Hi, the field ecology people want a small drone that can park itself in a tree and watch quietly with the rotors off. So we need a quadcopter with grasping claws that holds on to a branch 35 to 70 mm thick, as long as we like, without using any power to hold. Close to the branch the cameras lose it, so the claws have to feel the contact and tell us which claw touched and roughly where along it. When we say go, it should let go within 2 seconds.

It flies on dry days and in our motion-capture hall, where the cameras must be able to track it. Keep it under 1.25 kg ready to fly. It has to fit our transport case, 330 x 330 x 320 mm high inside, with propellers on and the claws in any position. I want 8 N of thrust from each rotor, so it can pull out of a bad approach. A claw tip will sometimes hit a branch; count on 20 N. It must carry a Raspberry Pi 5 (85 x 56 mm, M2.5 holes on 58 x 49 mm) and use the four-cell 14.8 V packs we already own: 120 x 28 x 36 mm, 235 g, XT60 plug.

We'll build about three a year in our own prototype workshop. That's one technician, no budget for bought tooling, and no dust extraction for cutting fibre laminates. Aim for 900 euros of parts and materials per craft. Things will get broken, so he should be able to swap a claw or a board without stripping the whole machine.

# The design

**What a perch asks of the craft**

The nominal mass is 1.02 kg. My higher estimate is 1.12 kg, so the hand is sized for 11 N, about 3.7 N a finger. The other loads are 8 N up at each motor, 20 N on a fingertip, and whatever the opening drive pulls.

**Decisions**

1. **Hang under the branch.** Claws underneath would leave the craft standing on the branch. With its centre of mass 100 mm above the bark, a 20° lean needs 11 N x 0.1 m x sin 20° = 0.38 N m of grip just to stay up. Hanging, it rights itself. So the hand sits on top and the battery at the bottom. The palm's top is 144 mm above the battery strap's underside and the blades are at about 73 mm, which keeps the branch well clear of the discs.

2. **Springs hold, servos let go.** Servos that close the hand would draw current for the whole perch, since they have no brake. Torsion springs close it and hold for nothing. The price is that the servos must hold the hand open in flight.

3. **One tendon a finger.** Nine servos could drive nine pivots, but six more at about 20 g add 122 g. That brings 1.12 kg to 1.24 kg and spends more of the 900 euros. Three servos each pull one tendon along a finger's back, and the three sprung pivots share its stroke as the branch allows.

4. **Two fingers against a thumb.** The pair stands 60 mm apart and the links are at most 26 mm wide. That leaves a 34 mm gap, and the thumb passes through with at least 2.4 mm a side, counting the pivot screws' ends. Links of 51, 40 and 36 mm make 127 mm of finger. On a 70 mm branch the pivots lie on a circle of about 92 mm, 289 mm round. Two fingers and the 54 mm between their bases make 308 mm, so the tips reach over the top.

5. **Pivots that screws can't pinch.** Each pivot is a fork and tongue with the spring in the middle. A 4.92 mm brass bush runs right through the fork in 5 mm bores, so screw and nut tighten on brass and the printed lugs stay free. Blocks in the fork stop both ends of travel.

6. **Springs graded from root to tip.** The wires are 1.6, 1.5 and 1.4 mm, for 0.28, 0.22 and 0.15 N m/rad. In a typical grip the base spring is wound 51°, which gives 0.25 N m. Fully open, I estimate that they balance 38, 31 and 21 N of tendon, so the base swings in first and the tip curls last. Each is slack 5° past its closed stop, so a finger goes together by hand.

7. **A very small spool.** Opening takes an estimated 45 N with friction. On a 3 mm winding radius that is 0.135 N m, against the servo's 0.15 rated and 0.44 at stall. Above 3.3 mm the rating is exceeded. The 31 mm opening stroke is 594° of spool, so the servo must count whole turns. At the rating the tendon pulls 50 N, 12.3 mm outside the servo's lugs. The lugs therefore rise 25 mm to the palm, where two spigots share the tilting load at about 11 N each.

8. **Touch on every link.** Nine silicone pads each carry a 10 mm square copper electrode, which names the finger and the link. A second foil on each fingertip's back shares that tip's lead and feels a branch met from behind.

9. **Five-inch propellers.** Seven-inch discs in a 330 mm case leave 152 mm between axes, less than their own 178 mm. With 127 mm discs the axes stand 155 by 164 mm apart and the closest discs clear by 28 mm. Four rotors at 8 N give 32 N, nearly three times the weight. The propellers take about 0.07 N m each, against the motors' 0.1 rated.

10. **Aluminium frame.** The workshop can't cut carbon laminate. The arms are 7075, 10 x 6 mm, clamped between 2 mm plates. At the outer screw hole the thrust gives 8 x 78 / 40.8 = 15 MPa. A third plate on 25 mm posts closes the frame over the flight electronics. Without landing gear the craft would start from a hand, which the blades can cut, so it stands on four 50 mm aluminium legs under the arms' outer ends. The arms lie 45 mm above the battery strap's underside, which leaves 5 mm beneath the strap.

11. **Decks by function.** The computer lies on the lowest deck, the servos and their boards on the next, and the palm on top. Nylon posts of 25 mm separate them. The computer's deck is PETG, because the computer has no heat sink.

**Making three a year without tooling**

- Arms and plates: drilled and routed from 7075 sheet, then anodised. Inside corners are rounded for the cutter.
- Links, brackets, palm and spring arbors: printed in PLA. Links lie pad side down, on their knuckles and supports, so that the layers run along them, and their pivot bores are reamed.
- Decks, spools, side panels, tail mount and marker caps: printed in PETG.
- Pads: cast in silicone round their electrodes, which are cut from copper sheet.
- Battery pad: laser-cut rubber. Bushes: turned brass. Springs: coiled wire.
- Three small circuit boards: servo bus, touch sensing and computer header, ordered ready cut because they're glass-fibre laminate.

**Bought parts**

2207 motors, propellers, a 45 A four-in-one speed controller, flight controller, receiver, three bus servos with 12-bit encoders, computer, microcontroller, two regulators, posts, legs, connectors and screws.

**Cables**

- Three phase wires are tied along each arm.
- A fused pair climbs the tail to an XT30 plug on the servo deck, where the regulators make 5 V and 6 V.
- Pad leads hang in free loops between link and tie, long enough for a closed finger.
- The USB lead's spare length is coiled and tied to two posts on the nose.

**Assembly and service**

1. Press the nuts into the centre plate and add the frame posts. Clamp the arms with the bottom plate, then fit nose posts, legs, motors and battery pad.
2. Stack the speed controller and flight controller. Add side panels, top plate and tail mount.
3. Fit the computer deck, computer and header board, then the servo deck with its servos, spools and boards.
4. Build each finger with its springs slack, screw the three fingers to the palm, and fit the palm.
5. Crimp the tendons, tie the leads and strap on the battery. Propellers and marker caps go on last.

For service, the hand and the servo deck lift off together once their plugs are pulled and the four screws under the lower posts are out. The computer comes off next, then its deck. The base pivot screws face outward, so one finger can be drawn by itself, with its tendon cut and its touch plug pulled.

**Check against the brief**

The base springs have no change interval yet, which is a miss: a life test has to set it, and the model that follows can't be released without it. The service route to the flight electronics is open too.

- Case: met, against 330 x 330 x 320 mm. The craft is 282 mm along the branch, 293 mm across with the hand fully open, and 285 + 5 = 290 mm high on its legs with the fingers straight.
- Mass under 1.25 kg: to be weighed; I estimate 1.02 to 1.12 kg.
- Holding on 35 to 70 mm with no power: to be tested. At a friction of 0.5 I estimate 17 N or more up to 80 mm, against 11 N of weight. PLA creeps, and softens near 55 °C, so a long hold in hot sun needs its own test, and the hand PETG if it yields.
- Letting go in 2 s: to be tested. At 0.135 of 0.44 N m the servo should turn at about 460°/s, so the 594° from a typical grip takes 1.3 s. On a thin branch the spool may stand up to 984° from fully open, or 2.1 s, and the fingers must then let go before the stroke ends. If they don't, a faster servo is needed.
- 8 N a rotor: to be tested on a stand.
- 20 N on a fingertip: to be tested. The middle pivot's open stop is the worst: 20 x 76 / 6.65 = 229 N on two faces of 2.7 x 1.7 mm, or 25 MPa.
- Touch by claw and place: nine separate zones; the touch board's sensing chip isn't in the model yet and must be added; sensitivity to be tested.
- Tracking: a cap wrapped in reflective tape on each propeller nut; to be tested. The tape isn't drawn yet. Four caps in a rectangle look the same turned half round, so a fifth marker must go off centre.
- Computer and battery: met. The 85 x 56 mm board sits on M2.5 inserts at 58 x 49 mm, and the 120 x 28 x 36 mm pack is strapped under the frame and plugs in by an XT60. Whether the computer needs a heat sink is to be tested.
- Watching: missed. The model has no camera. One must be added, and the ecology people must say which they want.
- Swapping a claw: met, with a new tendon. Swapping a board: missed for the flight controller and speed controller, which need both decks and the top plate off; met for the others, with at most the hand and servo deck lifted off, or the palm with its three spools unscrewed. Those two are reached from below instead, through four 7 mm holes in the bottom plate and behind its tail: once the battery is off and the leads across are freed, the six screws under the frame posts release the top plate, both decks and the hand in one lift. This must be tried on the first craft.
- 900 euros: not costed; the parts list must be priced before release. Three servos instead of nine, printed fingers and stock drone parts serve it.

**Weak spots still open**

- The servos work within a tenth of their rating when opening, and stay loaded while the hand is open. Their heat needs a test, and stronger servos if they fail it.
- The base springs reach about 1,340 MPa when open, or 1,500 on the inside of the coil's curve. Their life is limited and must be tested. A broken one could drop the craft, so they must be changed after a set number of openings, well inside the life that the test shows.
- The blades pass about 5 mm under the computer deck's corners. A blade that bends up could strike one and shatter, so the screws there are countersunk flush; button heads would leave about 3 mm. The bend must be measured at full thrust, and the frame posts lengthened if it uses up the gap.
- An arm's first bending is near 200 Hz, or 12,000 rpm, which the rotors cross. So each propeller is balanced before it's fitted. If hovering falls near that speed, the arms must be thicker.
- The legs add about 10 g with their screws and may catch twigs; if trial flights show it, they must get fairings.
- The battery has no protection circuit and must be unplugged after use. If it's forgotten, it drains until the next charge risks a fire, so every cell must be measured before charging, and a pack with one under 3 V scrapped. A low-voltage alarm on the balance plug has to be added.

design.py (build123d, millimetres) builds the pieces and their assembly, and ends with product, the parts list, where each made piece names the folder of its shop programs. Its other words: bodies: what moves as one, the first standing still; joins: how the copies of a body hold; joints: a tree, each at 0 in the pose drawn; stops: copies that meet at the end of a range; couples: gears, screws, belts and cables; springs: their two ends; cables: drawn only; order: each copy with the way it comes from, and how far; show: about six seconds of the product at work; in_place: wound, tied or threaded where it sits; yearly: how many are made in a year; spec: the ratings, loads, sizes and flows of such a product; drives: what moves each axis; tools: tool points with their payload; balances: it walks, flies, swims or balances. Part 1 of 3:

FILE: design.py
"""Perching quadcopter with a three-fingered, touch-sensing hand: springs close the fingers, one tendon each opens them."""
import math

from build123d import *


UP = (Align.CENTER, Align.CENTER, Align.MIN)
DOWN = (Align.CENTER, Align.CENTER, Align.MAX)
CUT = Mode.SUBTRACT
QUARTERS = [(-1, -1), (1, -1), (1, 1), (-1, 1)]
SIDES = (-1, 1)
M3_CLEAR, M25_CLEAR = 3.2, 2.7
PRINTED_M3_CLEAR = 3.4
LEAD_IN = 0.3
BOARD_T, WASHER_T = 1.6, 0.5

# Battery and straps
BATTERY_L, BATTERY_W, BATTERY_H, BATTERY_R = 120, 28, 36, 3
BATTERY_X = -12
BATTERY_CAP_L, BATTERY_CAP_T = 5.5, 0.4
STRAP_T = 1.5
STRAP_W, STRAP_X = 20, -1
BAND_W, BAND_X = 10, -55
BUCKLE_W, BUCKLE_H, BUCKLE_WIRE, BUCKLE_AT = 26, 17, 2, 13
GRIP_PAD_L, GRIP_PAD_W, GRIP_PAD_T = 108, 22, 4
GRIP_PAD_SLOT, GRIP_PAD_PITCH = (14, 6), 26

PLATE_T, ARM_T = 2, 6
STACK_PITCH = 30.5  # flight stack standard: M3 on a 30.5 mm square
ARM_ANGLE, ARM_L, ARM_W = 47, 91, 10
ARM_BOLT = 13  # from the stack screw to the outer screw
ARM_PAD_D, ARM_NOSE, ARM_NOSE_W, ARM_SHAFT_HOLE = 25, 22, 13, 7
LANDING_LEG_H, LANDING_LEG_X = 50, ARM_L + 15.5  # in the arm's nose, where a key to its screw passes the motor's bell
WAIST_X, WAIST_Y, EAR_X, EAR_Y = 13.5, 22, (19.5, 31.5), 31
SPINE_W, TONGUE_W = 34, 32
BOTTOM_ENDS, CENTRE_ENDS, TOP_ENDS = (-66, 74), (-92, 45), (-100, 45)
NOSE_W, NOSE_POST_X, NOSE_POST_H = 8, (84, 99), 15  # the USB lead's coil is tied to two posts, midway between the front rotors
PLATE_CORNER = 4
VENT_L, VENT_W = 20, 6  # lightening slots
BOTTOM_VENTS, CENTRE_VENTS, TOP_VENTS = [-48, 0], [-71, -61, -51, 0], [-71, -61, -51, -24, -12, 0, 12, 24]
PRESS_NUT_HOLE, PRESS_NUT_H = 4.2, 1.5  # M3 press nut
FRAME_POST_D, FRAME_POST_H = 5, 25
FRAME_POST_X, TAIL_POST_X, FRAME_POST_Y = 38, -82, 9.5
ACCESS_D = 7  # holes under the frame posts' screws
PANEL_WALL, PANEL_SLEEVE_D, PANEL_BORE, PANEL_H = 2, 7.6, 5.3, FRAME_POST_H - 0.4
CHEVRON_W, CHEVRON_PITCH, CHEVRON_LEAN, CHEVRON_RIB = 6, 8.5, 5.5, 2.2
CHEVRON_X, PANEL_RING_H = -2, 4
MOUNT_T, MOUNT_L, MOUNT_TUBE_D, MOUNT_BORE, MOUNT_H, MOUNT_TUBE_X = 2.4, 33, 13, 7, 14, -24
MOUNT_TAB_L, MOUNT_TAB_W = 7, 7  # the supply pair is tied under it
TIE_W, TIE_T, TIE_HEAD, TIE_TAIL = 2.5, 1, (5, 4.7, 3.6), 14
RED_TIE_AT, GREEN_TIE_AT = 42, 48
COIL_TIE_RISE, AERIAL_D, AERIAL_Y = (10.5, 12), 1.4, 3.3

# Motors and propellers
MOTOR_D, MOTOR_H, MOTOR_BASE_D, MOTOR_BASE_T = 27.9, 19.2, 24, 3.5
STATOR_D, STATOR_H, BELL_CAP_H = 22, 7, 5
MOTOR_BOLT_CIRCLE = 16  # 2207 motor foot: four M3 holes, 16 mm across
SHAFT_D, SHAFT_L, SEAT_D = 5, 13, 11  # M5 propeller shaft
HUB_D, HUB_H = 14, 6
BLADE = [(4.5, 9, 3.4, 32), (13, 10.5, 2.2, 36), (23, 13.5, 1.5, 35), (35, 14, 1.3, 27), (47, 12, 1.1, 21), (57, 8.5, 0.9, 17), (63.5, 3, 0.7, 15)]  # radius, chord, thickness, angle
BLADE_ANGLES = (8, 2, 16, 27)
MARKER_AF, MARKER_H, MARKER_SOCKET_AF, MARKER_SOCKET_H = 11, 15, 8.2, 7.6

# Flight stack
ESC_L, ESC_W, ESC_TAB_L, ESC_TAB_W = 41, 43, 8, 19
PHASE_PADS_X, PHASE_PAD_Y, SOLDER_PAD_T = (10.5, 7, 3.5), 19.5, 0.3
FC_SIZE = 38
DAMPER_D, DAMPER_NECK, DAMPER_H = 6, 4, 6.5
CAPACITOR_D, CAPACITOR_L, CAPACITOR_RISE, CAPACITOR_X = 10, 20, 9.5, -23
RECEIVER, RECEIVER_X = (22, 13, 6), 59
MAIN_LEAD_D, MAIN_LEAD_Y, SUPPLY_D, SUPPLY_Y = 3.5, 3.9, 1.5, 1.3  # 12 AWG and 22 AWG pairs
FUSE_D, FUSE_L, FUSE_X, FUSE_RISE = 3.4, 10, -60, 3.5
TAIL_TIE_X, CAPACITOR_TIE_X = -87.5, -43.5
XT60_SIZE, XT30_SIZE = (16, 8, 16, 13, 7), (10.2, 5.2, 10, 7, 5.5)  # width, height, lengths of the male half, the female half and its nose

# Decks
POST_X, POST_Y, POST_H, POST_AF = 61, 30, 25, 5.5
POST_THREAD, POST_STUD, POST_FLOOR = 10, 8, 4
DECK_L, DECK_W, DECK_LOBE_D = 126, 67, 9
TRAY_H, TRAY_WALL, TRAY_RIB_H = 8, 2.4, 2
SERVO_DECK_T, PALM_T = 2, 3.6
TRAY_CABLE_SLOT = (-20, 27.5, 11, 6)  # x, y, length, width: it passes the flight controller's plug
TRAY_VENTS, TRAY_VENT = (-12, 0, 12, 24), (14, 5)  # under the computer
DECK_NOTCH = (-33.5, 33.5, 36, 12)  # x, y, length, width: over the header board's plugs
PALM_WINDOW = (44, 14)
SUPPLY_PLUG_AT, CRADLE_WALL, CRADLE_PLAY = (-63, -18), 1.6, 0.1  # the XT30 that feeds the decks
BOSS_D, INSERT_D, INSERT_L = 7, 3.5, 4  # M2.5 heat-set inserts

# Computer: Raspberry Pi, 85 x 56, M2.5 on 58 x 49
PI_L, PI_W, PI_X, PI_RISE = 85, 56, 8.5, 10
PI_HOLES = [(-PI_L / 2 + 3.5 + 29 + 29 * a, 24.5 * b) for a, b in QUARTERS]
PI_PORT_X, PI_USB_Y, PI_LAN_Y, PI_USB_Z = 45, (1, 19), -17.8, (4, 12.3)
PI_GPIO_X, PI_GPIO_Y, PIN_PITCH = -10, 24.5, 2.54
PI_PIN_L, PI_HEADER_H, HEADER_SOCKET_H = 6, 2.5, 8.5
USB_A, USB_MICRO = (12, 4.5), (6.9, 1.8)  # plug shells to the USB standard
USB_A_GRIP, USB_MICRO_GRIP, USB_CABLE_D = (20, 15, 8), (15, 11, 7), 3.5
USB_A_RELIEF, USB_MICRO_RELIEF = 12, 6
CONTACT_GRIP = 0.04  # a socket's spring contacts close on the plug

# Header board: on the computer's first ten pins and screwed to a post, so that it fits one way only and stays on
HEADER_BOARD_L, HEADER_BOARD_W, HEADER_BOARD_AT = 39, 18, (-40.5, 26)
HEADER_BOARD_SOCKETS = {"J2": (6, -0.2, 5.5, 0), "J3": (4, -13.2, 5.5, 0), "J4": (3, 11.8, 5.5, 0)}  # ways, x, y, angle; no plug fits another's socket
HEADER_BOARD_HOLE = (PI_HOLES[3][0] - HEADER_BOARD_AT[0], PI_HOLES[3][1] - HEADER_BOARD_AT[1])
HEADER_SOCKET_AT = (PI_GPIO_X - 7.5 * PIN_PITCH - HEADER_BOARD_AT[0], PI_GPIO_Y - HEADER_BOARD_AT[1])
HEADER_POST_H, HEADER_POST_AF, HEADER_POST_STUD = PI_HEADER_H + HEADER_SOCKET_H, 4.5, 6

# Boards on the servo deck
SERVO_BOARD_L, SERVO_BOARD_W, SERVO_BOARD_X, SERVO_BOARD_RISE = 58, 40, 7, 10
SERVO_BOARD_HOLES = [(-4, -16), (25, 16), (-25, 1)]
SERVO_BOARD_SOCKETS = {"J1": (4, -25, -10, 90), "J2": (3, -16, -15.5, 0), "J3": (3, 4, -15.5, 0), "J4": (3, -21, 16, 0)}  # none stands over a servo's case
TOUCH_BOARD_L, TOUCH_BOARD_W, TOUCH_BOARD_X, TOUCH_BOARD_RISE = 18, 48, 54, 3
TOUCH_BOARD_HOLES = [(0, -20.5), (0, 20.5)]
TOUCH_BOARD_SOCKETS = {"J1": (4, -5, -11.5, 270), "J2": (3, -5, 12, 270), "J3": (3, 5, -12, 90), "J4": (3, 5, 12, 90)}
BOARD_CORNER, PIN_HOLE = 2, 1
PH_PITCH, PH_HOLE, PH_SOCKET_H, PH_PLUG_H, PH_TAIL = 2, 0.75, 6, 8, 3.4  # JST PH connectors
TEENSY_L, TEENSY_W, TEENSY_X, TEENSY_ROWS, TEENSY_PINS, TEENSY_RISE = 35.6, 17.8, 11, 15.24, 14, 2.5
REGULATOR, REGULATOR_X, REGULATOR_Y, REGULATOR_PADS = (22, 15, 5), -46, (17, 1), (9, 5)

# Servos and spools
SERVO_X, SERVO_W, SERVO_Z = (-6, 17.2), 12, (-19.5, 4)
SERVO_EARS, SERVO_EAR_T, SERVO_HOLES = (-10.4, 21.6), 1.5, (-8.4, 19.6)
SERVO_OFFSET, SERVO_Y, SERVO_RISE, SERVO_PLAY = 7.5, 31, 4.2, 0.2
SERVO_LEAD_Z = -16.5
SPLINE_D, SPLINE_TOP = 4.9, 8.2
HORN_L, HORN_W, HORN_T, HORN_HUB_D, HORN_TOP = 20, 5, 1.5, 7, 9.2
LUG_L, LUG_PILOT, LUG_PILOT_L = 8, 1.7, 6.5  # the lugs rise to the palm and bear the tendon's pull
SPIGOT_D, SPIGOT_H, SPIGOT_PLAY, SPIGOT_END_PLAY = 3.6, 1.8, 0.8, 0.4  # on each lug, into a blind socket in the palm
SPOOL_D, SPOOL_BACK_T, SPOOL_GROOVE, SPOOL_FRONT_T, SPOOL_POCKET, SPOOL_FLARE = 32, 3.2, 3, 2.2, 1.6, 1
WINDING_R, TENDON_D = 3, 0.6  # braided polyethylene line, 350 N; the servo's rated 0.15 N m pulls 50 N, and opening takes 45 N with friction
SPOOL_ANCHOR = (0, 5.5)  # the tendon is knotted through this hole; one turn always stays on the core, and all four lie in one layer
HORN_PLAY, TENDON_STOP = 0.3, (3.6, 3)  # the crimp's diameter and length

# Fingers. In a link, x is the pivot's axis, z runs to the tip and the pad faces +y; angles count from +z toward the pad.
FINGERS = [(-30, 0), (30, 0), (0, 180)]  # place along the palm's edge, turn about z
PIVOT_Y, PIVOT_RISE = 27, 14
BASE_L, MIDDLE_L, TIP_L = 51, 40, 36
POSE = (-1, 9, 45)  # flexion of base, middle and tip pivot when perched
TRAVEL = ((-61, 45), (-15, 80), (-15, 85))
KNUCKLE_R, CUP_R, WEB_START = 7.5, 8.3, 5.5
BASE_TONGUE, TONGUE = (12.6, 20), (12, 18)  # the spring's gap, and the width over the inner lugs
SIDE_PLAY, FORK_W, BRACKET_W = 0.3, 26, 29
PAD_FACE = 3
BASE_ROWS = [(0, 19.4, 7.2, 3), (12, 21, 7.5, 3.8), (BASE_L / 2, 22, 7.8, 4.4), (39, 20.2, 7.5, 3.8), (BASE_L, 17.4, 7.2, 3)]  # z, width, depth of the back, edge radius
MIDDLE_ROWS = [(0, 25.4, 7.2, 2.5), (10, 25.7, 7.7, 3.8), (20, 25.7, 8, 4.6), (30, 25.4, 7.7, 3.8), (MIDDLE_L, 25, 7.2, 2.5)]
TIP_ROWS = [(0, 17.4, 7.2, 3), (9, 20.4, 7.4, 3.8), (18, 23, 7.5, 4.4), (26, 22.4, 7.3, 4.4), (31.5, 18, 6.2, 4), (34.8, 11.5, 3.8, 3), (TIP_L, 6, 1.2, 1.6)]
STOP_R, NOTCH_R, STOP_SECTOR = (5.8, 9.1), 5.5, (20, 45)  # stop block, in degrees behind its link's line
BUSH_D, BUSH_BORE, BUSH_CHAMFER, PIVOT_BORE = 4.92, 3.2, 0.2, 5  # a bush runs right through its fork, so screw and nut tighten on brass
ARBOR_D, ARBOR_BORE, ARBOR_L = 9.2, 5.3, 11.4
HEAD_SEAT_D, NUT_SEAT_AF, SEAT_DEPTH = 6.2, 5.7, 1.8  # M3 button head and nut
BUSH_L = FORK_W - 2 * SEAT_DEPTH
TENDON_ARM = 10.5  # from the pivots' axes to the tendon, in the guides and on the saddles
GUIDE_W, GUIDE_T, GUIDE_HOLE, GUIDE_WALL, GUIDE_MOUTH, GUIDE_AT = 10, 2.6, 2, 1.4, 0.5, 11
BASE_GUIDES, MIDDLE_GUIDES, TIP_GUIDES = (26, BASE_L - GUIDE_AT), (GUIDE_AT, MIDDLE_L - GUIDE_AT), (GUIDE_AT,)
EYELET_AT, EYELET_D, EYELET_BORE, EYELET_L, EYELET_FLANGE, EYELET_PLAY = 12, 3, 1.4, 3.4, (4, 0.8), 0.1  # ceramic, where the tendon turns onto the open finger
SADDLE_W, SADDLE_GROOVE, SADDLE_LIP, SADDLE_INSIDE, SADDLE_ANGLE, SADDLE_NOSE = 5.4, 3.6, 0.7, 7.2, 38, 14  # carries the tendon over each spring
SADDLE_R = TENDON_ARM - TENDON_D / 2
FOOT_T, FOOT_Y, FOOT_BOLT = 4.6, (-6.5, 19), (5.5, 11.5)  # the bracket's foot and its screws
COIL_R, LEG_L, LEG_SPAN, LEG_ANGLE, LEG_PLAY = 5.75, 12, 10.2, 45, 0.7
BRACKET_LEG = 125  # where the base spring's fixed leg leaves its coil
# Music wire, 0.28, 0.22 and 0.15 N m/rad. Fully open they balance 38, 31 and 21 N of tendon, so the base closes first and the tip last.
# The craft weighs 11 N. At a friction of 0.5 the hand holds 21 N or more on branches of 30 to 60 mm, 17 N on 80 mm and 14 N on 100 mm.
BASE_WIRE, MIDDLE_WIRE, TIP_WIRE = 1.6, 1.5, 1.4
SLACK_AT = 5  # each spring is slack this far past its closed stop, which is within its pockets' play
BASE_PRELOAD, MIDDLE_PRELOAD, TIP_PRELOAD = [closed + SLACK_AT - q for (_, closed), q in zip(TRAVEL, POSE)]
BASE_WRAP = 6 * 360 + BRACKET_LEG - LEG_ANGLE - POSE[0]
MIDDLE_WRAP = 6 * 360 + 2 * LEG_ANGLE - POSE[1]
TIP_WRAP = 7 * 360 + 2 * LEG_ANGLE - POSE[2]
PAD_H, PAD_DOME = 8, 11
BASE_PAD, MIDDLE_PAD, TIP_PAD = (26, 32, 21.6), (20, 22, 25), (22, 25, 22)  # place along the link, length, width
FOIL, FOIL_T = 10, 0.3
LEAD_AT, LEAD_D, LEAD_HOLE = (-3, 3), 1.5, 2  # 22 AWG lead, from the pad's middle
LEAD_LOOP = (6, -35, BASE_L + 10)  # crown of the middle pad lead's service loop when perched, from the base pivot
BACK_FOIL_Y = -14.5  # the back foil lies on the fingertip's boss, proud of the tendon, its guide and its crimp
TIP_BOSS_L, TIP_BOSS_W = FOIL + 0.4, (14, 12)  # length, width at root and crown; the tendon runs through it and ends behind it
TENDON_END, BACK_FOIL_FACE = TIP_PAD[0] + TIP_BOSS_L / 2, BACK_FOIL_Y - FOIL_T
ANCHORS, ANCHOR_D, ANCHOR_L, ANCHOR_HEAD = [(3.5, -1), (-1, 3.5)], 1, 3.5, (2.4, 0.6)  # pins on the foil's back, cast in

# Heights
Z_ARM = LANDING_LEG_H  # the legs stand on z = 0
Z_BOTTOM = Z_ARM - PLATE_T
Z_BATTERY = Z_BOTTOM - GRIP_PAD_T - BATTERY_H
Z_CENTRE = Z_ARM + ARM_T
Z_FRAME_POST = Z_CENTRE + PLATE_T
Z_STACK = Z_FRAME_POST + PRESS_NUT_H
Z_ESC = Z_STACK + (DAMPER_H - BOARD_T) / 2
Z_ESC_PADS = Z_ESC + BOARD_T + SOLDER_PAD_T
Z_FC = Z_ESC + DAMPER_H
Z_TOP = Z_FRAME_POST + FRAME_POST_H
Z_TRAY = Z_TOP + PLATE_T
Z_PI = Z_TRAY + PI_RISE
Z_SERVO_DECK = Z_TRAY + TRAY_H + POST_H
Z_DECK_TOP = Z_SERVO_DECK + SERVO_DECK_T
Z_PALM = Z_DECK_TOP + POST_H
Z_PIVOT = Z_PALM + PALM_T + PIVOT_RISE


def polar(r, angle):
    """A point (y, z) in a link's side view."""
    return r * math.sin(math.radians(angle)), r * math.cos(math.radians(angle))


def arm_place(a, b):
    """An arm's origin on its stack screw, with x toward the motor."""
    heading = math.atan2(b * math.sin(math.radians(ARM_ANGLE)), a * math.cos(math.radians(ARM_ANGLE)))
    return Pos(a * STACK_PITCH / 2, b * STACK_PITCH / 2) * Rot(0, 0, math.degrees(heading))


def at(place, x=0, y=0, z=0):
    return (place * Pos(x, y, z)).position


def way(place, x=0, y=0, z=0):
    return (at(place, x, y, z) - place.position).normalized()


def servo_place(x, turn):
    """A servo's output axis, seen from the underside of the servo deck; z points outward."""
    return Rot(0, 0, turn) * Pos(x - SERVO_OFFSET, -SERVO_Y, SERVO_RISE) * Rot(90, 0, 0)


def finger_places(x, turn):
    """Bracket, base link, middle link and tip link."""
    bracket = Rot(0, 0, turn) * Pos(x, -PIVOT_Y, Z_PIVOT)
    base = bracket * Rot(-POSE[0], 0, 0)
    middle = base * Pos(0, 0, BASE_L) * Rot(-POSE[1], 0, 0)
    return bracket, base, middle, middle * Pos(0, 0, MIDDLE_L) * Rot(-POSE[2], 0, 0)


def pin_row(count, pitch):
    return [(k - (count - 1) / 2) * pitch for k in range(count)]


STACK_HOLES = [(a * STACK_PITCH / 2, b * STACK_PITCH / 2) for a, b in QUARTERS]
ARM_HOLES = [tuple(at(arm_place(a, b), ARM_BOLT))[:2] for a, b in QUARTERS]
MOTOR_HOLES = [(ARM_L + a * MOTOR_BOLT_CIRCLE / 8 ** 0.5, b * MOTOR_BOLT_CIRCLE / 8 ** 0.5) for a, b in QUARTERS]
DECK_SCREWS = [(a * FRAME_POST_X, b * FRAME_POST_Y) for a, b in QUARTERS]
FRAME_POSTS = DECK_SCREWS + [(TAIL_POST_X, b * FRAME_POST_Y) for b in SIDES]
POSTS = [(a * POST_X, b * POST_Y) for a, b in QUARTERS]
BRACKET_BOLTS = [tuple(at(finger_places(*f)[0], s * FOOT_BOLT[0], FOOT_BOLT[1]))[:2] for f in FINGERS for s in SIDES]
SPIGOTS = [tuple(at(servo_place(*f), x, 0, -LUG_L / 2))[:2] for f in FINGERS for x in SERVO_HOLES]
BOARD_BOSSES = [(SERVO_BOARD_X + x, y, SERVO_BOARD_RISE) for x, y in SERVO_BOARD_HOLES] + [(TOUCH_BOARD_X + x, y, TOUCH_BOARD_RISE) for x, y in TOUCH_BOARD_HOLES]


def block(xs, ys, zs, mode=Mode.ADD):
    """A box between two values on each axis, in the open builder."""
    with Locations((sum(xs) / 2, sum(ys) / 2, sum(zs) / 2)):
        Box(abs(xs[1] - xs[0]), abs(ys[1] - ys[0]), abs(zs[1] - zs[0]), mode=mode)


# ---------------------------------------------------------------- frame


def make_arm():
    with BuildPart() as arm:
        with BuildSketch() as outline:
            SlotCenterPoint((ARM_L / 2, 0), (ARM_L, 0), ARM_W)
            with Locations((ARM_L, 0)):
                Circle(ARM_PAD_D / 2)
                Polygon((0, -ARM_NOSE_W * 0.7), (ARM_NOSE, -ARM_NOSE_W / 2), (ARM_NOSE - 3, 0), (ARM_NOSE, ARM_NOSE_W / 2), (0, ARM_NOSE_W * 0.7), align=None)
            fillet(outline.vertices().filter_by(lambda v: ARM_L / 2 < v.X < ARM_L), 16)
            fillet(outline.vertices().filter_by(lambda v: ARM_L < v.X < ARM_L + ARM_NOSE - 1), 3)
            fillet(outline.vertices().group_by(Axis.X)[-1], 1.5)
        extrude(amount=ARM_T)
        with Locations((0, 0), (ARM_BOLT, 0), (LANDING_LEG_X, 0), *MOTOR_HOLES):
            Hole(M3_CLEAR / 2)
        with Locations((ARM_L, 0)):
            Hole(ARM_SHAFT_HOLE / 2)
    return arm.part


def eared_plate(ends, width, vents, nose=()):
    """The outline of the two plates that clamp the arms."""
    half = [(ends[1], width / 2), (EAR_X[1], width / 2), (EAR_X[1], EAR_Y), (EAR_X[0], EAR_Y), (WAIST_X, WAIST_Y)]
    half = [*nose, *half, *[(-x, y) for x, y in half[:0:-1]], (ends[0], width / 2)]
    with BuildSketch() as outline:
        Polygon(*half, *[(x, -y) for x, y in half[::-1]], align=None)
        fillet(outline.vertices().filter_by(lambda v: abs(v.Y) > NOSE_W), PLATE_CORNER)
        if nose:
            fillet(outline.vertices().filter_by(lambda v: abs(v.Y) < NOSE_W), NOSE_W / 4 + 0.5)
        with Locations(*[(x, 0) for x in vents]):
            SlotOverall(VENT_L, VENT_W, rotation=90, mode=CUT)
    return outline.sketch


def make_bottom_plate():
    with BuildPart() as plate:
        nose = [(NOSE_POST_X[1] + NOSE_W / 2 + 0.5, NOSE_W / 2), (BOTTOM_ENDS[1], NOSE_W / 2)]
        extrude(eared_plate(BOTTOM_ENDS, TONGUE_W, BOTTOM_VENTS, nose), amount=PLATE_T)
        with Locations(*STACK_HOLES, *ARM_HOLES, *[(x, 0) for x in NOSE_POST_X]):
            Hole(M3_CLEAR / 2)
        with Locations(*DECK_SCREWS):
            Hole(ACCESS_D / 2)
    return plate.part


def make_centre_plate():
    with BuildPart() as plate:
        extrude(eared_plate(CENTRE_ENDS, SPINE_W, CENTRE_VENTS), amount=PLATE_T)
        with Locations(*STACK_HOLES, *ARM_HOLES):
            Hole(PRESS_NUT_HOLE / 2)
        with Locations(*FRAME_POSTS):
            Hole(M3_CLEAR / 2)
    return plate.part


def make_top_plate():
    with BuildPart() as plate:
        with BuildSketch():
            with Locations((sum(TOP_ENDS) / 2, 0)):
                RectangleRounded(TOP_ENDS[1] - TOP_ENDS[0], SPINE_W, PLATE_CORNER)
            with Locations(*[(x, 0) for x in TOP_VENTS]):
                SlotOverall(VENT_L, VENT_W, rotation=90, mode=CUT)
        extrude(amount=PLATE_T)
        with Locations(*FRAME_POSTS):
            Hole(M3_CLEAR / 2)
    return plate.part


def make_grip_pad():
    with BuildPart() as pad:
        with BuildSketch():
            RectangleRounded(GRIP_PAD_L, GRIP_PAD_W, PLATE_CORNER)
            with GridLocations(GRIP_PAD_PITCH, 1, 4, 1):
                SlotOverall(*GRIP_PAD_SLOT, mode=CUT)
            with Locations(*[(x - BATTERY_X, y + math.copysign(2, y)) for x, y in DECK_SCREWS]):
                Circle(ACCESS_D / 2 + 2, mode=CUT)
        extrude(amount=GRIP_PAD_T)
    return pad.part


def make_side_panel():
    """Sleeved on two frame posts; turned over, it serves the other side."""
    span, half = -FRAME_POST_X - TAIL_POST_X, PANEL_H / 2
    with BuildPart() as panel:
        with BuildSketch():
            with Locations((0, PANEL_WALL / 2 + 0.1 - PANEL_SLEEVE_D / 2)):
                Rectangle(span, PANEL_WALL)
            with GridLocations(span, 1, 2, 1):
                Circle(PANEL_SLEEVE_D / 2)
                Circle(PANEL_BORE / 2, mode=CUT)
        extrude(amount=half, both=True)
        inner, outer = CHEVRON_RIB / 2, half - CHEVRON_RIB
        with BuildSketch(Plane.XZ):
            for s in SIDES:
                with Locations(*[(x + CHEVRON_X, 0) for x in pin_row(3, CHEVRON_PITCH)]):
                    corners = [(0, s * inner), (CHEVRON_W, s * inner), (CHEVRON_W - CHEVRON_LEAN, s * outer), (-CHEVRON_LEAN, s * outer)]
                    Polygon(*corners[::s], align=None)
            with Locations((CHEVRON_X - 1.65 * CHEVRON_PITCH, 0)):
                Polygon((-1.5, -3.5), (2.5, 0), (-1.5, 3.5), align=None)
        extrude(amount=PANEL_SLEEVE_D, mode=CUT)
        with BuildSketch(Plane.XZ):  # the last chevron's point ends the wall, and two rings hold the front post
            point, bare = CHEVRON_X + 2 * CHEVRON_PITCH + 1, half - PANEL_RING_H
            Polygon((point, 0), (point - CHEVRON_LEAN, -bare), (span, -bare), (span, bare), (point - CHEVRON_LEAN, bare), align=None)
        extrude(amount=PANEL_SLEEVE_D, both=True, mode=CUT)
    return panel.part


def make_tail_mount():
    """Aerial holder on the tail posts."""
    with BuildPart() as mount:
        with BuildSketch() as foot:
            Polygon((6, -SPINE_W / 2), (6, SPINE_W / 2), (-8, SPINE_W / 2), (-MOUNT_L, 8), (-MOUNT_L, -8), (-8, -SPINE_W / 2), align=None)
            fillet(foot.vertices(), PLATE_CORNER)
            with Locations((-MOUNT_L, 0)):
                RectangleRounded(2 * MOUNT_TAB_L, MOUNT_TAB_W, 1)
        extrude(amount=MOUNT_T)
        with Locations((MOUNT_TUBE_X, 0, MOUNT_T)):
            Cone(MOUNT_TUBE_D / 2 + 1.5, MOUNT_TUBE_D / 2, MOUNT_H - MOUNT_T, align=UP)
        fillet(mount.edges().group_by(Axis.Z)[-1], 2)
        with BuildSketch(Plane.XZ):
            Polygon((MOUNT_TUBE_X, 0), (0, 0), (0, MOUNT_T + 1), (MOUNT_TUBE_X, MOUNT_H - 2), align=None)
        extrude(amount=MOUNT_T, both=True)
        with Locations((MOUNT_TUBE_X, 0)):
            Hole(MOUNT_BORE / 2)
        with GridLocations(1, 2 * FRAME_POST_Y, 1, 2):
            Hole(PRINTED_M3_CLEAR / 2)
    return mount.part


def make_marker_cap():
    """Glued on a propeller nut, which is then turned by the cap's flats."""
    with BuildPart() as cap:
        with BuildSketch() as outline:
            RegularPolygon(MARKER_AF / 2, 6, major_radius=False)
            fillet(outline.vertices(), 2)
        extrude(amount=MARKER_H)
        chamfer(cap.edges().group_by(Axis.Z)[-1], 1)
        with BuildSketch():
            RegularPolygon(MARKER_SOCKET_AF / 2, 6, major_radius=False)  # M5 lock nut
        extrude(amount=MARKER_SOCKET_H, mode=CUT)
        chamfer(cap.faces().sort_by(Axis.Z)[0].inner_wires()[0].edges(), LEAD_IN)
    return cap.part


# ---------------------------------------------------------------- decks


def deck_outline():
    with BuildSketch() as outline:
        Rectangle(DECK_L, DECK_W)
        with Locations(*POSTS):
            Circle(DECK_LOBE_D / 2)
    return outline.sketch


def insert_boss(x, y, top):
    with Locations((x, y)):
        Cylinder(BOSS_D / 2, top, align=UP)
    with Locations((x, y, top)):
        Hole(INSERT_D / 2, INSERT_L + 1.4)


def make_computer_deck():
    with BuildPart() as tray:
        extrude(deck_outline(), amount=TRAY_H)
        chamfer(tray.edges().group_by(Axis.Z)[0], LEAD_IN)
        with BuildSketch(Plane.XY.offset(TRAY_WALL)):  # the tray's inside
            Rectangle(DECK_L - 2 * TRAY_WALL, DECK_W - 2 * TRAY_WALL)
            with Locations(*POSTS):
                Circle(DECK_LOBE_D / 2 + 1, mode=CUT)
        extrude(amount=TRAY_H, mode=CUT)
        with BuildSketch(Plane.XY.offset(TRAY_WALL)):
            with GridLocations(2 * FRAME_POST_X + 24, 1, 2, 1):
                Rectangle(TRAY_WALL, DECK_W - TRAY_WALL)
            Rectangle(DECK_L - TRAY_WALL, TRAY_WALL)
        extrude(amount=TRAY_RIB_H)
        for x, y in PI_HOLES:
            insert_boss(PI_X + x, y, PI_RISE)
        with Locations(*DECK_SCREWS):
            Hole(PRINTED_M3_CLEAR / 2)
        with Locations(*[Pos(x, y) * Rot(180, 0, 0) for x, y in POSTS]):  # flush, because the blades pass under them
            CounterSinkHole(PRINTED_M3_CLEAR / 2, 3.36, counter_sink_angle=90)
        with BuildSketch():
            with Locations(TRAY_CABLE_SLOT[:2]):
                RectangleRounded(*TRAY_CABLE_SLOT[2:], 1.5)
            with Locations(*[(x, s * DECK_W / 5) for x in TRAY_VENTS for s in SIDES]):
                SlotOverall(*TRAY_VENT, rotation=90)
        extrude(amount=TRAY_WALL, mode=CUT)
    return tray.part


def make_servo_deck():
    top = SERVO_DECK_T + POST_H
    with BuildPart() as deck:
        extrude(deck_outline(), amount=SERVO_DECK_T)
        for finger in FINGERS:
            with Locations(servo_place(*finger)):
                ears = (SERVO_EARS[0] - 0.6, SERVO_EARS[1] + 0.6)
                block(ears, (-SERVO_RISE, top - SERVO_RISE), (-LUG_L, 0))
                block(ears, (-SERVO_W, SERVO_W), (0, LUG_L), CUT)
                block((SERVO_X[0] - SERVO_PLAY, SERVO_X[1] + SERVO_PLAY), (-SERVO_W, top), (SERVO_Z[0] - SERVO_PLAY, 0), CUT)
                with Locations(*[(x, 0) for x in SERVO_HOLES]):
                    Hole(LUG_PILOT / 2, LUG_PILOT_L)
        with Locations(*[(x, y, top) for x, y in SPIGOTS]):
            Cylinder(SPIGOT_D / 2, SPIGOT_H, align=UP)
        chamfer(deck.edges().group_by(Axis.Z)[-1], 0.5)
        with Locations((*SUPPLY_PLUG_AT, SERVO_DECK_T)):
            inside = XT30_SIZE[0] / 2 + CRADLE_PLAY
            for s in SIDES:
                block((0, XT30_SIZE[2]), (s * inside, s * (inside + CRADLE_WALL)), (0, XT30_SIZE[1]))
        for x, y, rise in BOARD_BOSSES:
            insert_boss(x, y, SERVO_DECK_T + rise)
        with Locations(*POSTS):
            Hole(PRINTED_M3_CLEAR / 2)
        with BuildSketch():
            with Locations(DECK_NOTCH[:2]):
                RectangleRounded(*DECK_NOTCH[2:], 1)
        extrude(amount=SERVO_DECK_T, mode=CUT)
    return deck.part


def make_palm():
    with BuildPart() as palm:
        extrude(deck_outline(), amount=PALM_T)
        chamfer(palm.edges().group_by(Axis.Z)[-1], 0.6)
        with BuildSketch():
            with GridLocations(PALM_WINDOW[0] + 10, 1, 2, 1):
                SlotOverall(*PALM_WINDOW)
        extrude(amount=PALM_T, mode=CUT)
        with Locations(*POSTS):
            Hole(PRINTED_M3_CLEAR / 2)
        with Locations(*SPIGOTS):
            Cylinder((SPIGOT_D + SPIGOT_PLAY) / 2, SPIGOT_H + SPIGOT_END_PLAY, align=UP, mode=CUT)
        with Locations(*[Pos(x, y) * Rot(180, 0, 0) for x, y in BRACKET_BOLTS]):
            CounterSinkHole(PRINTED_M3_CLEAR / 2, 3.36, counter_sink_angle=90)  # ISO 10642 M3
    return palm.part


def make_spool():
    """Keyed on the servo's horn."""
    groove, core = (SPOOL_BACK_T, SPOOL_BACK_T + SPOOL_GROOVE), WINDING_R - TENDON_D / 2
    front = groove[1] + SPOOL_FRONT_T
    with BuildPart() as spool:
        with BuildSketch(Plane.XZ) as section:
            rim = SPOOL_D / 2
            Polygon((0, 0), (rim, 0), (rim, groove[0] - SPOOL_FLARE), (core, groove[0]), (core, groove[1]), (rim, groove[1]), (rim, front), (0, front), align=None)
            chamfer(section.vertices().group_by(Axis.X)[-1], 0.6)
        revolve(axis=Axis.Z)
        with BuildSketch():
            SlotOverall(HORN_L + HORN_PLAY, HORN_W + HORN_PLAY)
            Circle((HORN_HUB_D + HORN_PLAY) / 2)
        extrude(amount=SPOOL_POCKET, mode=CUT)
        Hole(1.1)
        with Locations(SPOOL_ANCHOR):
            Cylinder(GUIDE_HOLE / 2, groove[0], align=UP, mode=CUT)
    return spool.part


# ---------------------------------------------------------------- fingers


def link_body(rows):
    """A link's skin: flat on the pad side, rounded on the back."""
    sections = []
    for z, width, back, radius in rows:
        with BuildSketch(Plane.XY.offset(z)) as section:
            with Locations((0, (PAD_FACE - back) / 2)):
                Rectangle(width, PAD_FACE + back)
            fillet(section.vertices().group_by(Axis.Y)[0], radius)
        sections.append(section.sketch)
    loft(sections)


def across(sketch, x0, x1, mode=Mode.ADD):
    """Extrudes a side view along the pivot's axis."""
    extrude(Plane.YZ.offset(x0) * sketch, amount=x1 - x0, dir=(1, 0, 0), mode=mode)


def disc(z, radius):
    with BuildSketch() as side:
        with Locations((0, z)):
            Circle(radius)
    return side.sketch


def sector(z, radii, angles):
    first, last = sorted(angles)
    with BuildSketch() as side:
        with Locations((0, z)):
            Polygon((0, 0), *[polar(3 * radii[1], last - (last - first) * k / 3) for k in range(4)], align=None)
            Circle(radii[1], mode=Mode.INTERSECT)
            Circle(radii[0], mode=CUT)
    return side.sketch


def spring_window(z):
    with BuildSketch() as side:
        with Locations((0, z)):
            Circle(CUP_R)
            Rectangle(3 * CUP_R, 2 * WEB_START)
    return side.sketch


def lug(z, toward):
    """A knuckle with its gusset to the pad face; toward is the way that the link's body lies."""
    with BuildSketch() as side:
        with Locations((0, z)):
            Circle(KNUCKLE_R)
            gusset = [(0, 0), (KNUCKLE_R - 1.5, toward * (WEB_START - 1.5)), (PAD_FACE - 0.5, toward * (CUP_R + 2)), (-2, toward * (CUP_R + 2))]
            Polygon(*gusset[::toward], align=None)
    return side.sketch


def stop_angles(toward):
    """Where a fork's stop block lies: behind the line of its link."""
    return [-a for a in STOP_SECTOR] if toward > 0 else [180 + a for a in STOP_SECTOR]


def saddle_side(z, toward, radius):
    """From the link's back round the spring, to a round nose."""
    end = -90 - toward * SADDLE_ANGLE
    with BuildSketch() as side:
        add(sector(z, (SADDLE_INSIDE, radius), (-90, end)))
        with Locations((0, z)):
            root = [(-SADDLE_INSIDE, 0), (-SADDLE_INSIDE, toward * (WEB_START - 2)), (-WEB_START, toward * WEB_START), (-WEB_START, toward * GUIDE_AT), (-radius, toward * GUIDE_AT), (-radius, 0)]
            Polygon(*root[::toward], align=None)
            with Locations(polar((SADDLE_INSIDE + radius) / 2, end)):
                Circle((radius - SADDLE_INSIDE) / 2)
    return side.sketch


def tongue(z, toward, travel, size=TONGUE):
    """The inner lugs of a pivot, notched for the fork's stop blocks, and the tendon's saddle between them."""
    gap, half = size[0] / 2, size[1] / 2
    swept = [a - toward * q for a in stop_angles(-toward) for q in travel]
    across(spring_window(z), -gap, gap, CUT)
    for x0, x1 in ((gap, half), (-half, -gap)):
        across(lug(z, toward), x0, x1)
    for x0, x1 in ((half, FORK_W), (-FORK_W, -half)):
        across(spring_window(z), x0, x1, CUT)
    across(sector(z, (NOTCH_R, STOP_R[1] + 0.3), (min(swept), max(swept))), -FORK_W, FORK_W, CUT)
    across(disc(z, PIVOT_BORE / 2), -FORK_W, FORK_W, CUT)
    across(saddle_side(z, toward, SADDLE_R), -SADDLE_GROOVE / 2, SADDLE_GROOVE / 2)
    for x0, x1 in ((SADDLE_GROOVE / 2, SADDLE_W / 2), (-SADDLE_W / 2, -SADDLE_GROOVE / 2)):
        across(saddle_side(z, toward, SADDLE_R + SADDLE_LIP), x0, x1)


def saddle_slot(z, toward, travel):
    """Room in a fork for the saddle's nose when the pivot is open."""
    reach, half = SADDLE_ANGLE + SADDLE_NOSE - travel[0], SADDLE_W / 2 + SIDE_PLAY
    across(sector(z, (SADDLE_INSIDE - 1, SADDLE_R + SADDLE_LIP + 0.4), (-90, -90 + toward * reach)), -half, half, CUT)


def stop_blocks(z, toward, size=TONGUE):
    inner, outer = [width / 2 + SIDE_PLAY for width in size]
    for x0, x1 in ((inner, outer), (-outer, -inner)):
        across(sector(z, STOP_R, stop_angles(toward)), x0, x1)


def fork(z, toward, travel):
    """The outer lugs of a pivot, with seats for the screw's head and its nut."""
    gap = TONGUE[1] / 2 + SIDE_PLAY
    across(spring_window(z), -gap, gap, CUT)
    for x0, x1 in ((gap, FORK_W / 2), (-FORK_W / 2, -gap)):
        across(lug(z, toward), x0, x1)
    stop_blocks(z, toward)
    saddle_slot(z, toward, travel)
    across(disc(z, PIVOT_BORE / 2), -FORK_W, FORK_W, CUT)
    across(disc(z, HEAD_SEAT_D / 2), -FORK_W, -BUSH_L / 2, CUT)
    across(Pos(0, z) * hexagon(NUT_SEAT_AF), BUSH_L / 2, FORK_W, CUT)


def hexagon(flats):
    with BuildSketch() as outline:
        RegularPolygon(flats / 2, 6, major_radius=False)
    return outline.sketch


def leg_pocket(z, angle, toward, wire):
    """The hole for a spring's leg, which leaves its coil at this angle and bears on the hole's outer side."""
    y, rise = polar(COIL_R - LEG_PLAY / 2, angle)
    heading = (0, *polar(1, angle - 90 * toward))
    with Locations(Plane((toward * (LEG_SPAN / 2 + 0.1), y, z + rise), z_dir=heading)):
        Cylinder((wire + LEG_PLAY) / 2, LEG_L + 0.6, align=UP, mode=CUT)


def guide_block(z, hole, thickness):
    with BuildSketch(Plane.XY.offset(z)) as eye:
        crown = -TENDON_ARM - hole / 2 - GUIDE_WALL
        Polygon((-GUIDE_W / 2 - 1, -WEB_START), (-GUIDE_W / 2 + 1, crown), (GUIDE_W / 2 - 1, crown), (GUIDE_W / 2 + 1, -WEB_START), align=None)
        fillet(eye.vertices().group_by(Axis.Y)[0], 2)
    extrude(eye.sketch, amount=thickness / 2, both=True)
    with Locations((0, -TENDON_ARM, z)):
        Cylinder(hole / 2, thickness, mode=CUT)


def tendon_guides(places):
    """Eyes with a flared mouth on each side."""
    for z in places:
        guide_block(z, GUIDE_HOLE, GUIDE_T)
        with Locations(*[Pos(0, -TENDON_ARM, z) * Rot(turn, 0, 0) * Pos(0, 0, GUIDE_T / 2) for turn in (0, 180)]):
            Cone(GUIDE_HOLE / 2, GUIDE_HOLE / 2 + GUIDE_MOUTH, 1.5 * GUIDE_MOUTH, align=DOWN, mode=CUT)


def lead_hole(pad):
    with Locations(Pos(LEAD_AT[0], 0, pad[0] + LEAD_AT[1]) * Rot(90, 0, 0)):
        Cylinder(LEAD_HOLE / 2, -2 * BACK_FOIL_Y, mode=CUT)


def make_base_link():
    with BuildPart() as link:
        link_body(BASE_ROWS)
        tongue(0, 1, TRAVEL[0], BASE_TONGUE)
        heel = sector(0, (NOTCH_R, STOP_R[1]), (max(stop_angles(-1)) - TRAVEL[0][0], 360 - STOP_SECTOR[0]))  # meets the whole face of the open stop
        for x0, x1 in (BASE_TONGUE, [-width for width in BASE_TONGUE[::-1]]):
            across(heel, x0 / 2, x1 / 2)
        tongue(BASE_L, -1, TRAVEL[1])
        guide_block(EYELET_AT, EYELET_D + EYELET_PLAY, EYELET_L)
        tendon_guides(BASE_GUIDES)
        leg_pocket(0, LEG_ANGLE, 1, BASE_WIRE)
        leg_pocket(BASE_L, 180 - LEG_ANGLE, -1, MIDDLE_WIRE)
        lead_hole(BASE_PAD)
    return link.part


def make_middle_link():
    with BuildPart() as link:
        link_body(MIDDLE_ROWS)
        tendon_guides(MIDDLE_GUIDES)
        fork(0, 1, TRAVEL[1])
        fork(MIDDLE_L, -1, TRAVEL[2])
        leg_pocket(0, LEG_ANGLE, 1, MIDDLE_WIRE)
        leg_pocket(MIDDLE_L, 180 - LEG_ANGLE, -1, TIP_WIRE)
        lead_hole(MIDDLE_PAD)
    return link.part


def make_tip_link():
    with BuildPart() as link:
        link_body(TIP_ROWS)
        tongue(0, 1, TRAVEL[2])
        with BuildSketch(Plane.XY.offset(TENDON_END)) as boss:  # bears the tendon's crimp and carries the back foil
            root, crown = [width / 2 for width in TIP_BOSS_W]
            Polygon((-root, -WEB_START), (-crown, BACK_FOIL_Y), (crown, BACK_FOIL_Y), (root, -WEB_START), align=None)
            fillet(boss.vertices().group_by(Axis.Y)[0], 1)
            with Locations((0, -TENDON_ARM)):
                Circle(GUIDE_HOLE / 2, mode=CUT)
        extrude(amount=-TIP_BOSS_L)
        tendon_guides(TIP_GUIDES)
        leg_pocket(0, LEG_ANGLE, 1, TIP_WIRE)
        lead_hole(TIP_PAD)
    return link.part


def make_finger_bracket():
    half, gap, floor = BRACKET_W / 2, BASE_TONGUE[1] / 2 + SIDE_PLAY, -PIVOT_RISE
    with BuildPart() as bracket:
        with BuildSketch(Plane.XY.offset(floor)) as foot:
            with Locations((0, sum(FOOT_Y) / 2)):
                Rectangle(BRACKET_W, FOOT_Y[1] - FOOT_Y[0])
            fillet(foot.vertices().group_by(Axis.Y)[-1], 3)
        extrude(amount=FOOT_T)
        with BuildSketch(Plane.YZ):
            Circle(KNUCKLE_R)
            Polygon((FOOT_Y[0], floor), (KNUCKLE_R + 1, floor), (KNUCKLE_R - 0.1, 0), (FOOT_Y[0], 0), align=None)
        extrude(amount=half, both=True)
        across(disc(0, CUP_R), -gap, gap, CUT)
        block((-gap, gap), (-CUP_R, 2 * CUP_R), (-WEB_START - 0.5, 0), CUT)
        block((-gap, gap), (4.5, 2 * CUP_R), (floor + FOOT_T, 0), CUT)
        across(sector(0, (NOTCH_R, 2 * CUP_R), (max(stop_angles(-1)), 270)), -gap, gap, CUT)  # room for the link's heels
        stop_blocks(0, -1, BASE_TONGUE)
        saddle_slot(0, -1, TRAVEL[0])
        across(disc(0, PIVOT_BORE / 2), -half, half, CUT)
        leg_pocket(0, BRACKET_LEG, -1, BASE_WIRE)
        for s in SIDES:
            with Locations((s * FOOT_BOLT[0], FOOT_BOLT[1], floor + FOOT_T)):
                Hole(PRINTED_M3_CLEAR / 2)
            extrude(Pos(s * FOOT_BOLT[0], FOOT_BOLT[1], floor + FOOT_T - 1) * hexagon(NUT_SEAT_AF), amount=1, mode=CUT)
    return bracket.part

def pivot_bush(length):
    with BuildPart() as bush:
        Cylinder(BUSH_D / 2, length, align=UP)
        chamfer(bush.edges().filter_by(GeomType.CIRCLE), BUSH_CHAMFER)
        Hole(BUSH_BORE / 2)
    return bush.part


def make_base_bush():
    return pivot_bush(BRACKET_W)


def make_pivot_bush():
    return pivot_bush(BUSH_L)


def make_spring_arbor():
    with BuildPart() as arbor:
        Cylinder(ARBOR_D / 2, ARBOR_L)
        Hole(ARBOR_BORE / 2)
        chamfer(arbor.edges().filter_by(GeomType.CIRCLE), LEAD_IN)
    return arbor.part


def coil_path(wrap):
    """A torsion spring's centre line about z: fixed leg, coil, moving leg."""
    coil = Edge.make_helix(LEG_SPAN * 360 / wrap, LEG_SPAN, COIL_R, center=(0, 0, -LEG_SPAN / 2))
    first, last = [Vector(0, LEG_L).rotate(Axis.Z, angle) for angle in (0, wrap)]
    return Edge.make_line(coil @ 0 - first, coil @ 0), coil, Edge.make_line(coil @ 1, coil @ 1 + last)


def torsion_spring(wire, wrap):
    fixed_leg, coil, moving_leg = coil_path(wrap)
    with BuildPart() as spring:
        with BuildSketch(Plane(coil @ 0, z_dir=coil % 0)):
            Circle(wire / 2)
        sweep(path=coil, is_frenet=True)
        ends = spring.faces().filter_by(GeomType.PLANE).sort_by(Axis.Z)
        extrude(ends[0], amount=LEG_L, dir=-(fixed_leg % 0))
        extrude(ends[-1], amount=LEG_L, dir=moving_leg % 0)
    return spring.part


def make_base_spring():
    return torsion_spring(BASE_WIRE, BASE_WRAP)


def make_middle_spring():
    return torsion_spring(MIDDLE_WIRE, MIDDLE_WRAP)


def make_tip_spring():
    return torsion_spring(TIP_WIRE, TIP_WRAP)


def pad_skin(size):
    """Half an ellipsoid on z = 0, its crown cut flat."""
    _, length, width = size
    with BuildPart() as skin:
        for k in range(5):
            z = PAD_H * k / 4
            shrink = math.sqrt(1 - (z / PAD_DOME) ** 2)
            with BuildSketch(Plane.XY.offset(z)):
                Ellipse(width / 2 * shrink, length / 2 * shrink)
        loft()
    return skin.part


def make_anchor_pin():
    """Hangs from z = 0, head down."""
    with BuildPart() as pin:
        Cylinder(ANCHOR_D / 2, ANCHOR_L, align=DOWN)
        with Locations((0, 0, -ANCHOR_L)):
            Cylinder(ANCHOR_HEAD[0] / 2, ANCHOR_HEAD[1], align=UP)
    return pin.part


def touch_pad(size):
    pin = make_anchor_pin()
    with BuildPart() as pad:
        add(pad_skin(size))
        with Locations((0, 0, PAD_H)):
            Box(FOIL, FOIL, FOIL_T, align=DOWN, mode=CUT)
        with Locations((LEAD_AT[0], -LEAD_AT[1])):
            Hole(LEAD_HOLE / 2)
        with Locations(*[(x, y, PAD_H - FOIL_T) for x, y in ANCHORS]):
            add(pin, mode=CUT)
    return pad.part


def make_base_pad():
    return touch_pad(BASE_PAD)


def make_middle_pad():
    return touch_pad(MIDDLE_PAD)


def make_tip_pad():
    return touch_pad(TIP_PAD)


def make_electrode():
    """The lead is soldered into the hole."""
    with BuildPart() as foil:
        Box(FOIL, FOIL, FOIL_T, align=UP)
        with Locations((LEAD_AT[0], -LEAD_AT[1])):
            Hole(LEAD_HOLE / 2)
    return foil.part


# ---------------------------------------------------------------- circuit boards


def socket_pins(socket):
    ways, x, y, angle = socket
    return [tuple(at(Pos(x, y) * Rot(0, 0, angle), u))[:2] for u in pin_row(ways, PH_PITCH)]


def bare_board(length, width, holes, sockets, pins=()):
    with BuildPart() as board:
        with BuildSketch():
            RectangleRounded(length, width, BOARD_CORNER)
            for diameter, places in ((M25_CLEAR, holes), (PH_HOLE, [p for s in sockets.values() for p in socket_pins(s)]), (PIN_HOLE, pins)):
                if places:
                    with Locations(*places):
                        Circle(diameter / 2, mode=CUT)
        extrude(amount=BOARD_T)
    return board.part


def make_servo_board():
    pins = [(TEENSY_X + x, s * TEENSY_ROWS / 2) for x in pin_row(TEENSY_PINS, PIN_PITCH) for s in SIDES]
    return bare_board(SERVO_BOARD_L, SERVO_BOARD_W, SERVO_BOARD_HOLES, SERVO_BOARD_SOCKETS, pins)


def header_pins():
    """The computer's pins 1 to 10 on the header board."""
    return [(HEADER_SOCKET_AT[0] + x, HEADER_SOCKET_AT[1] + y) for x in pin_row(5, PIN_PITCH) for y in pin_row(2, PIN_PITCH)]


def make_header_board():
    return bare_board(HEADER_BOARD_L, HEADER_BOARD_W, [HEADER_BOARD_HOLE], HEADER_BOARD_SOCKETS, header_pins())


def make_touch_board():
    return bare_board(TOUCH_BOARD_L, TOUCH_BOARD_W, TOUCH_BOARD_HOLES, TOUCH_BOARD_SOCKETS)


# ---------------------------------------------------------------- bought units


def make_motor_base():
    with BuildPart() as base:
        with BuildSketch():
            Circle(MOTOR_BASE_D / 2)
            with PolarLocations(MOTOR_BASE_D / 2, 4, 45):
                Circle(4, mode=CUT)
        extrude(amount=MOTOR_BASE_T)
        Cylinder(4.4, MOTOR_H - 3, align=UP)  # bearing tube
        with PolarLocations(MOTOR_BOLT_CIRCLE / 2, 4):
            Hole(1.5)
        Hole(2.3)
    return base.part


def make_motor_windings():
    with BuildPart() as stator:
        with Locations((0, 0, (MOTOR_BASE_T + MOTOR_H - 2.6) / 2)):
            Cylinder(STATOR_D / 2, STATOR_H)
            Cylinder(STATOR_D / 2 - 1, MOTOR_H - 3.8 - MOTOR_BASE_T)
            Cylinder(4.4, MOTOR_H, mode=CUT)
            with PolarLocations(9.2, 12):
                Box(6.6, 0.9, MOTOR_H, mode=CUT)
    return stator.part


def make_motor_bell():
    with BuildPart() as bell:
        with Locations((0, 0, MOTOR_BASE_T + 0.5)):
            Cylinder(MOTOR_D / 2, MOTOR_H - MOTOR_BASE_T - 1.5, align=UP)
        chamfer(bell.edges().group_by(Axis.Z)[-1], 2)
        with Locations((0, 0, MOTOR_H - BELL_CAP_H)):
            Torus(MOTOR_D / 2, 0.3, mode=CUT)  # seam between the cap and the magnets' ring
        Cylinder(STATOR_D / 2 + 0.25, MOTOR_H - 2.5, align=UP, mode=CUT)
        with BuildSketch(Plane.XY.offset(MOTOR_H)):
            with PolarLocations(8.5, 6, 30):
                RectangleRounded(4.9, 4.8, 0.9)
        extrude(amount=-3, mode=CUT)
        with Locations((0, 0, MOTOR_H)):
            Cylinder(SEAT_D / 2, 2.5, align=DOWN)
            Cylinder(2.2, MOTOR_H - 0.5, align=DOWN)
            Cylinder(SHAFT_D / 2, SHAFT_L, align=UP)
        chamfer(bell.edges().group_by(Axis.Z)[-1], 0.5)
    return bell.part


def make_clockwise_propeller():
    with BuildPart() as prop:
        Cylinder(HUB_D / 2, HUB_H, align=UP, rotation=(0, 0, 90))
        for s in SIDES:
            for radius, chord, thickness, angle in BLADE:
                with BuildSketch(Plane((s * radius, 0, HUB_H / 2), x_dir=(0, s, 0), z_dir=(s, 0, 0))):
                    Ellipse(chord / 2, thickness / 2, rotation=-angle)
            loft()
        Hole(SHAFT_D / 2 + 0.02)
    return prop.part


def make_anticlockwise_propeller():
    with BuildPart() as prop:
        add(mirror(make_clockwise_propeller(), Plane.XZ, mode=Mode.PRIVATE))
    return prop.part


def hex_nut(thread, flats, height, collar=0):
    with BuildPart() as nut:
        Cylinder(flats * 0.59, height, align=UP)
        chamfer(nut.edges().filter_by(GeomType.CIRCLE), flats * 0.09)
        extrude(hexagon(flats), amount=height, mode=Mode.INTERSECT)
        if collar:
            with Locations((0, 0, height)):
                Cone(flats * 0.47, flats * 0.4, collar, align=UP)
        Hole(thread / 2)
    return nut.part


def screw(thread, length, head_d, head_h, head):
    """head: "button", "cap", "pan" or "countersunk". The origin is on the face that bears, or on top of a countersunk head."""
    with BuildPart() as bolt:
        Cylinder(thread / 2, length, align=DOWN)
        chamfer(bolt.edges().group_by(Axis.Z)[0], thread * 0.12)
        if head == "countersunk":
            Cone(thread / 2, head_d / 2, head_h, align=DOWN)
        else:
            Cylinder(head_d / 2, head_h, align=UP)
            fillet(bolt.edges().group_by(Axis.Z)[-1], head_h * (0.1 if head == "cap" else 0.8))
        top = 0 if head == "countersunk" else head_h
        extrude(Pos(0, 0, top) * hexagon(thread * 0.67), amount=-head_h * 0.6, mode=CUT)
    return bolt.part


def sleeve(bore, *steps):
    """A round part from steps of (diameter, from z, to z)."""
    with BuildPart() as ring:
        for diameter, z0, z1 in steps:
            with Locations((0, 0, z0)):
                Cylinder(diameter / 2, z1 - z0, align=UP)
        Hole(bore / 2)
    return ring.part


def hex_post(d, flats, height, stud=0):
    """Tapped on top, and tapped or with a stud below."""
    depth = min(POST_THREAD, height - POST_FLOOR)
    with BuildPart() as post:
        extrude(hexagon(flats), amount=height)
        with Locations((0, 0, height)):
            Hole(d / 2, depth)
        Cylinder(d / 2, stud or depth, align=DOWN if stud else UP, mode=Mode.ADD if stud else CUT)
    return post.part


def make_battery():
    with BuildPart() as pack:
        Box(BATTERY_L, BATTERY_W, BATTERY_H, align=UP)
        fillet(pack.edges(), BATTERY_R)
        for s in SIDES:  # the padded caps over the cells' ends
            with BuildPart(mode=Mode.PRIVATE) as cap:
                Box(BATTERY_CAP_L, BATTERY_W + 2 * BATTERY_CAP_T, BATTERY_H + 2 * BATTERY_CAP_T)
                fillet(cap.edges().filter_by(Axis.X), BATTERY_R)
                fillet(cap.faces().sort_by(Axis.X)[-(s > 0)].edges(), 1.5)
            with Locations((s * (BATTERY_L - BATTERY_CAP_L) / 2, 0, BATTERY_H / 2)):
                add(cap.part)
    return pack.part


def strap_loop(top, top_half):
    """The inside of a taut strap round the battery and a plate, in the y-z plane."""
    low = BATTERY_W / 2
    with BuildSketch() as loop:
        Polygon((-low, Z_BATTERY), (low, Z_BATTERY), (top_half, Z_BOTTOM), (top_half, top), (-top_half, top), (-top_half, Z_BOTTOM), align=None)
        fillet(loop.vertices().group_by(Axis.Y)[0], BATTERY_R)
    return loop.sketch


def strap(width, top, top_half):
    inside = strap_loop(top, top_half)
    with BuildSketch() as side:
        offset(inside, STRAP_T)
        with Locations((0, Z_BATTERY - STRAP_T)):
            RectangleRounded(BATTERY_W - 4, 2 * STRAP_T, 1)  # the hook-and-loop overlap
        add(inside, mode=CUT)
    with BuildPart() as band:
        across(side.sketch, -width / 2, width / 2)
    return band.part


def buckle_place():
    lean = math.degrees(math.atan2(WAIST_Y - BATTERY_W / 2, Z_BOTTOM - Z_BATTERY))
    return Pos(0, -BATTERY_W / 2, Z_BATTERY) * Rot(90 + lean, 0, 0) * Pos(0, BUCKLE_AT, STRAP_T + BUCKLE_WIRE / 2)


def make_buckle():
    with BuildPart() as ring:
        with BuildSketch():
            RectangleRounded(BUCKLE_W, BUCKLE_H, 3)
            RectangleRounded(BUCKLE_W - 2 * BUCKLE_WIRE, BUCKLE_H - 2 * BUCKLE_WIRE, 1, mode=CUT)
        extrude(amount=BUCKLE_WIRE / 2, both=True)
        fillet(ring.edges().filter_by(Plane.XY), 0.7)
    return ring.part


def make_battery_strap():
    with BuildPart() as band:
        add(strap(STRAP_W, Z_FRAME_POST, WAIST_Y))
        with Locations(buckle_place()):
            for s in SIDES:  # the strap's ends fold round the buckle's bars
                block((-STRAP_W / 2, STRAP_W / 2), (s * (BUCKLE_H / 2 - 3.2), s * (BUCKLE_H / 2 + (9 if s > 0 else 1.2))), (-1.5, 2.2))
                block((-STRAP_W, STRAP_W), (s * (BUCKLE_H / 2 - BUCKLE_WIRE), s * BUCKLE_H / 2), (-BUCKLE_WIRE / 2, BUCKLE_WIRE / 2), CUT)
    return band.part


def cable_tie(inside, head_at):
    """A tie drawn tight round this outline, in the x-y plane."""
    with BuildSketch() as band:
        offset(inside, TIE_T)
        add(inside, mode=CUT)
    with BuildPart() as tie:
        extrude(band.sketch, amount=TIE_W / 2, both=True)
        with Locations(Pos(*head_at) * Rot(90, 0, 0)):
            Box(*TIE_HEAD, align=UP)
    return tie.part


def flat_tie(width, thickness, bundle, wire):
    """Round a flat bar and the wires that lie on it."""
    half, top = width / 2, thickness + wire + 0.1
    with BuildSketch() as inside:
        Polygon((-half, 0), (half, 0), (half, thickness), (bundle / 2, top), (-bundle / 2, top), (-half, thickness), align=None)
    return cable_tie(inside.sketch, (0, -0.1))


def make_capacitor_tie():
    """Round the capacitor and the battery leads under it."""
    half = MAIN_LEAD_Y + MAIN_LEAD_D / 2
    with BuildSketch() as inside:
        Polygon((-half, 0), (half, 0), (half, MAIN_LEAD_D), (CAPACITOR_D / 2, CAPACITOR_RISE), (-CAPACITOR_D / 2, CAPACITOR_RISE), (-half, MAIN_LEAD_D), align=None)
        with Locations((0, CAPACITOR_RISE)):
            Circle(CAPACITOR_D / 2)
    return cable_tie(inside.sketch, (0, -0.1))
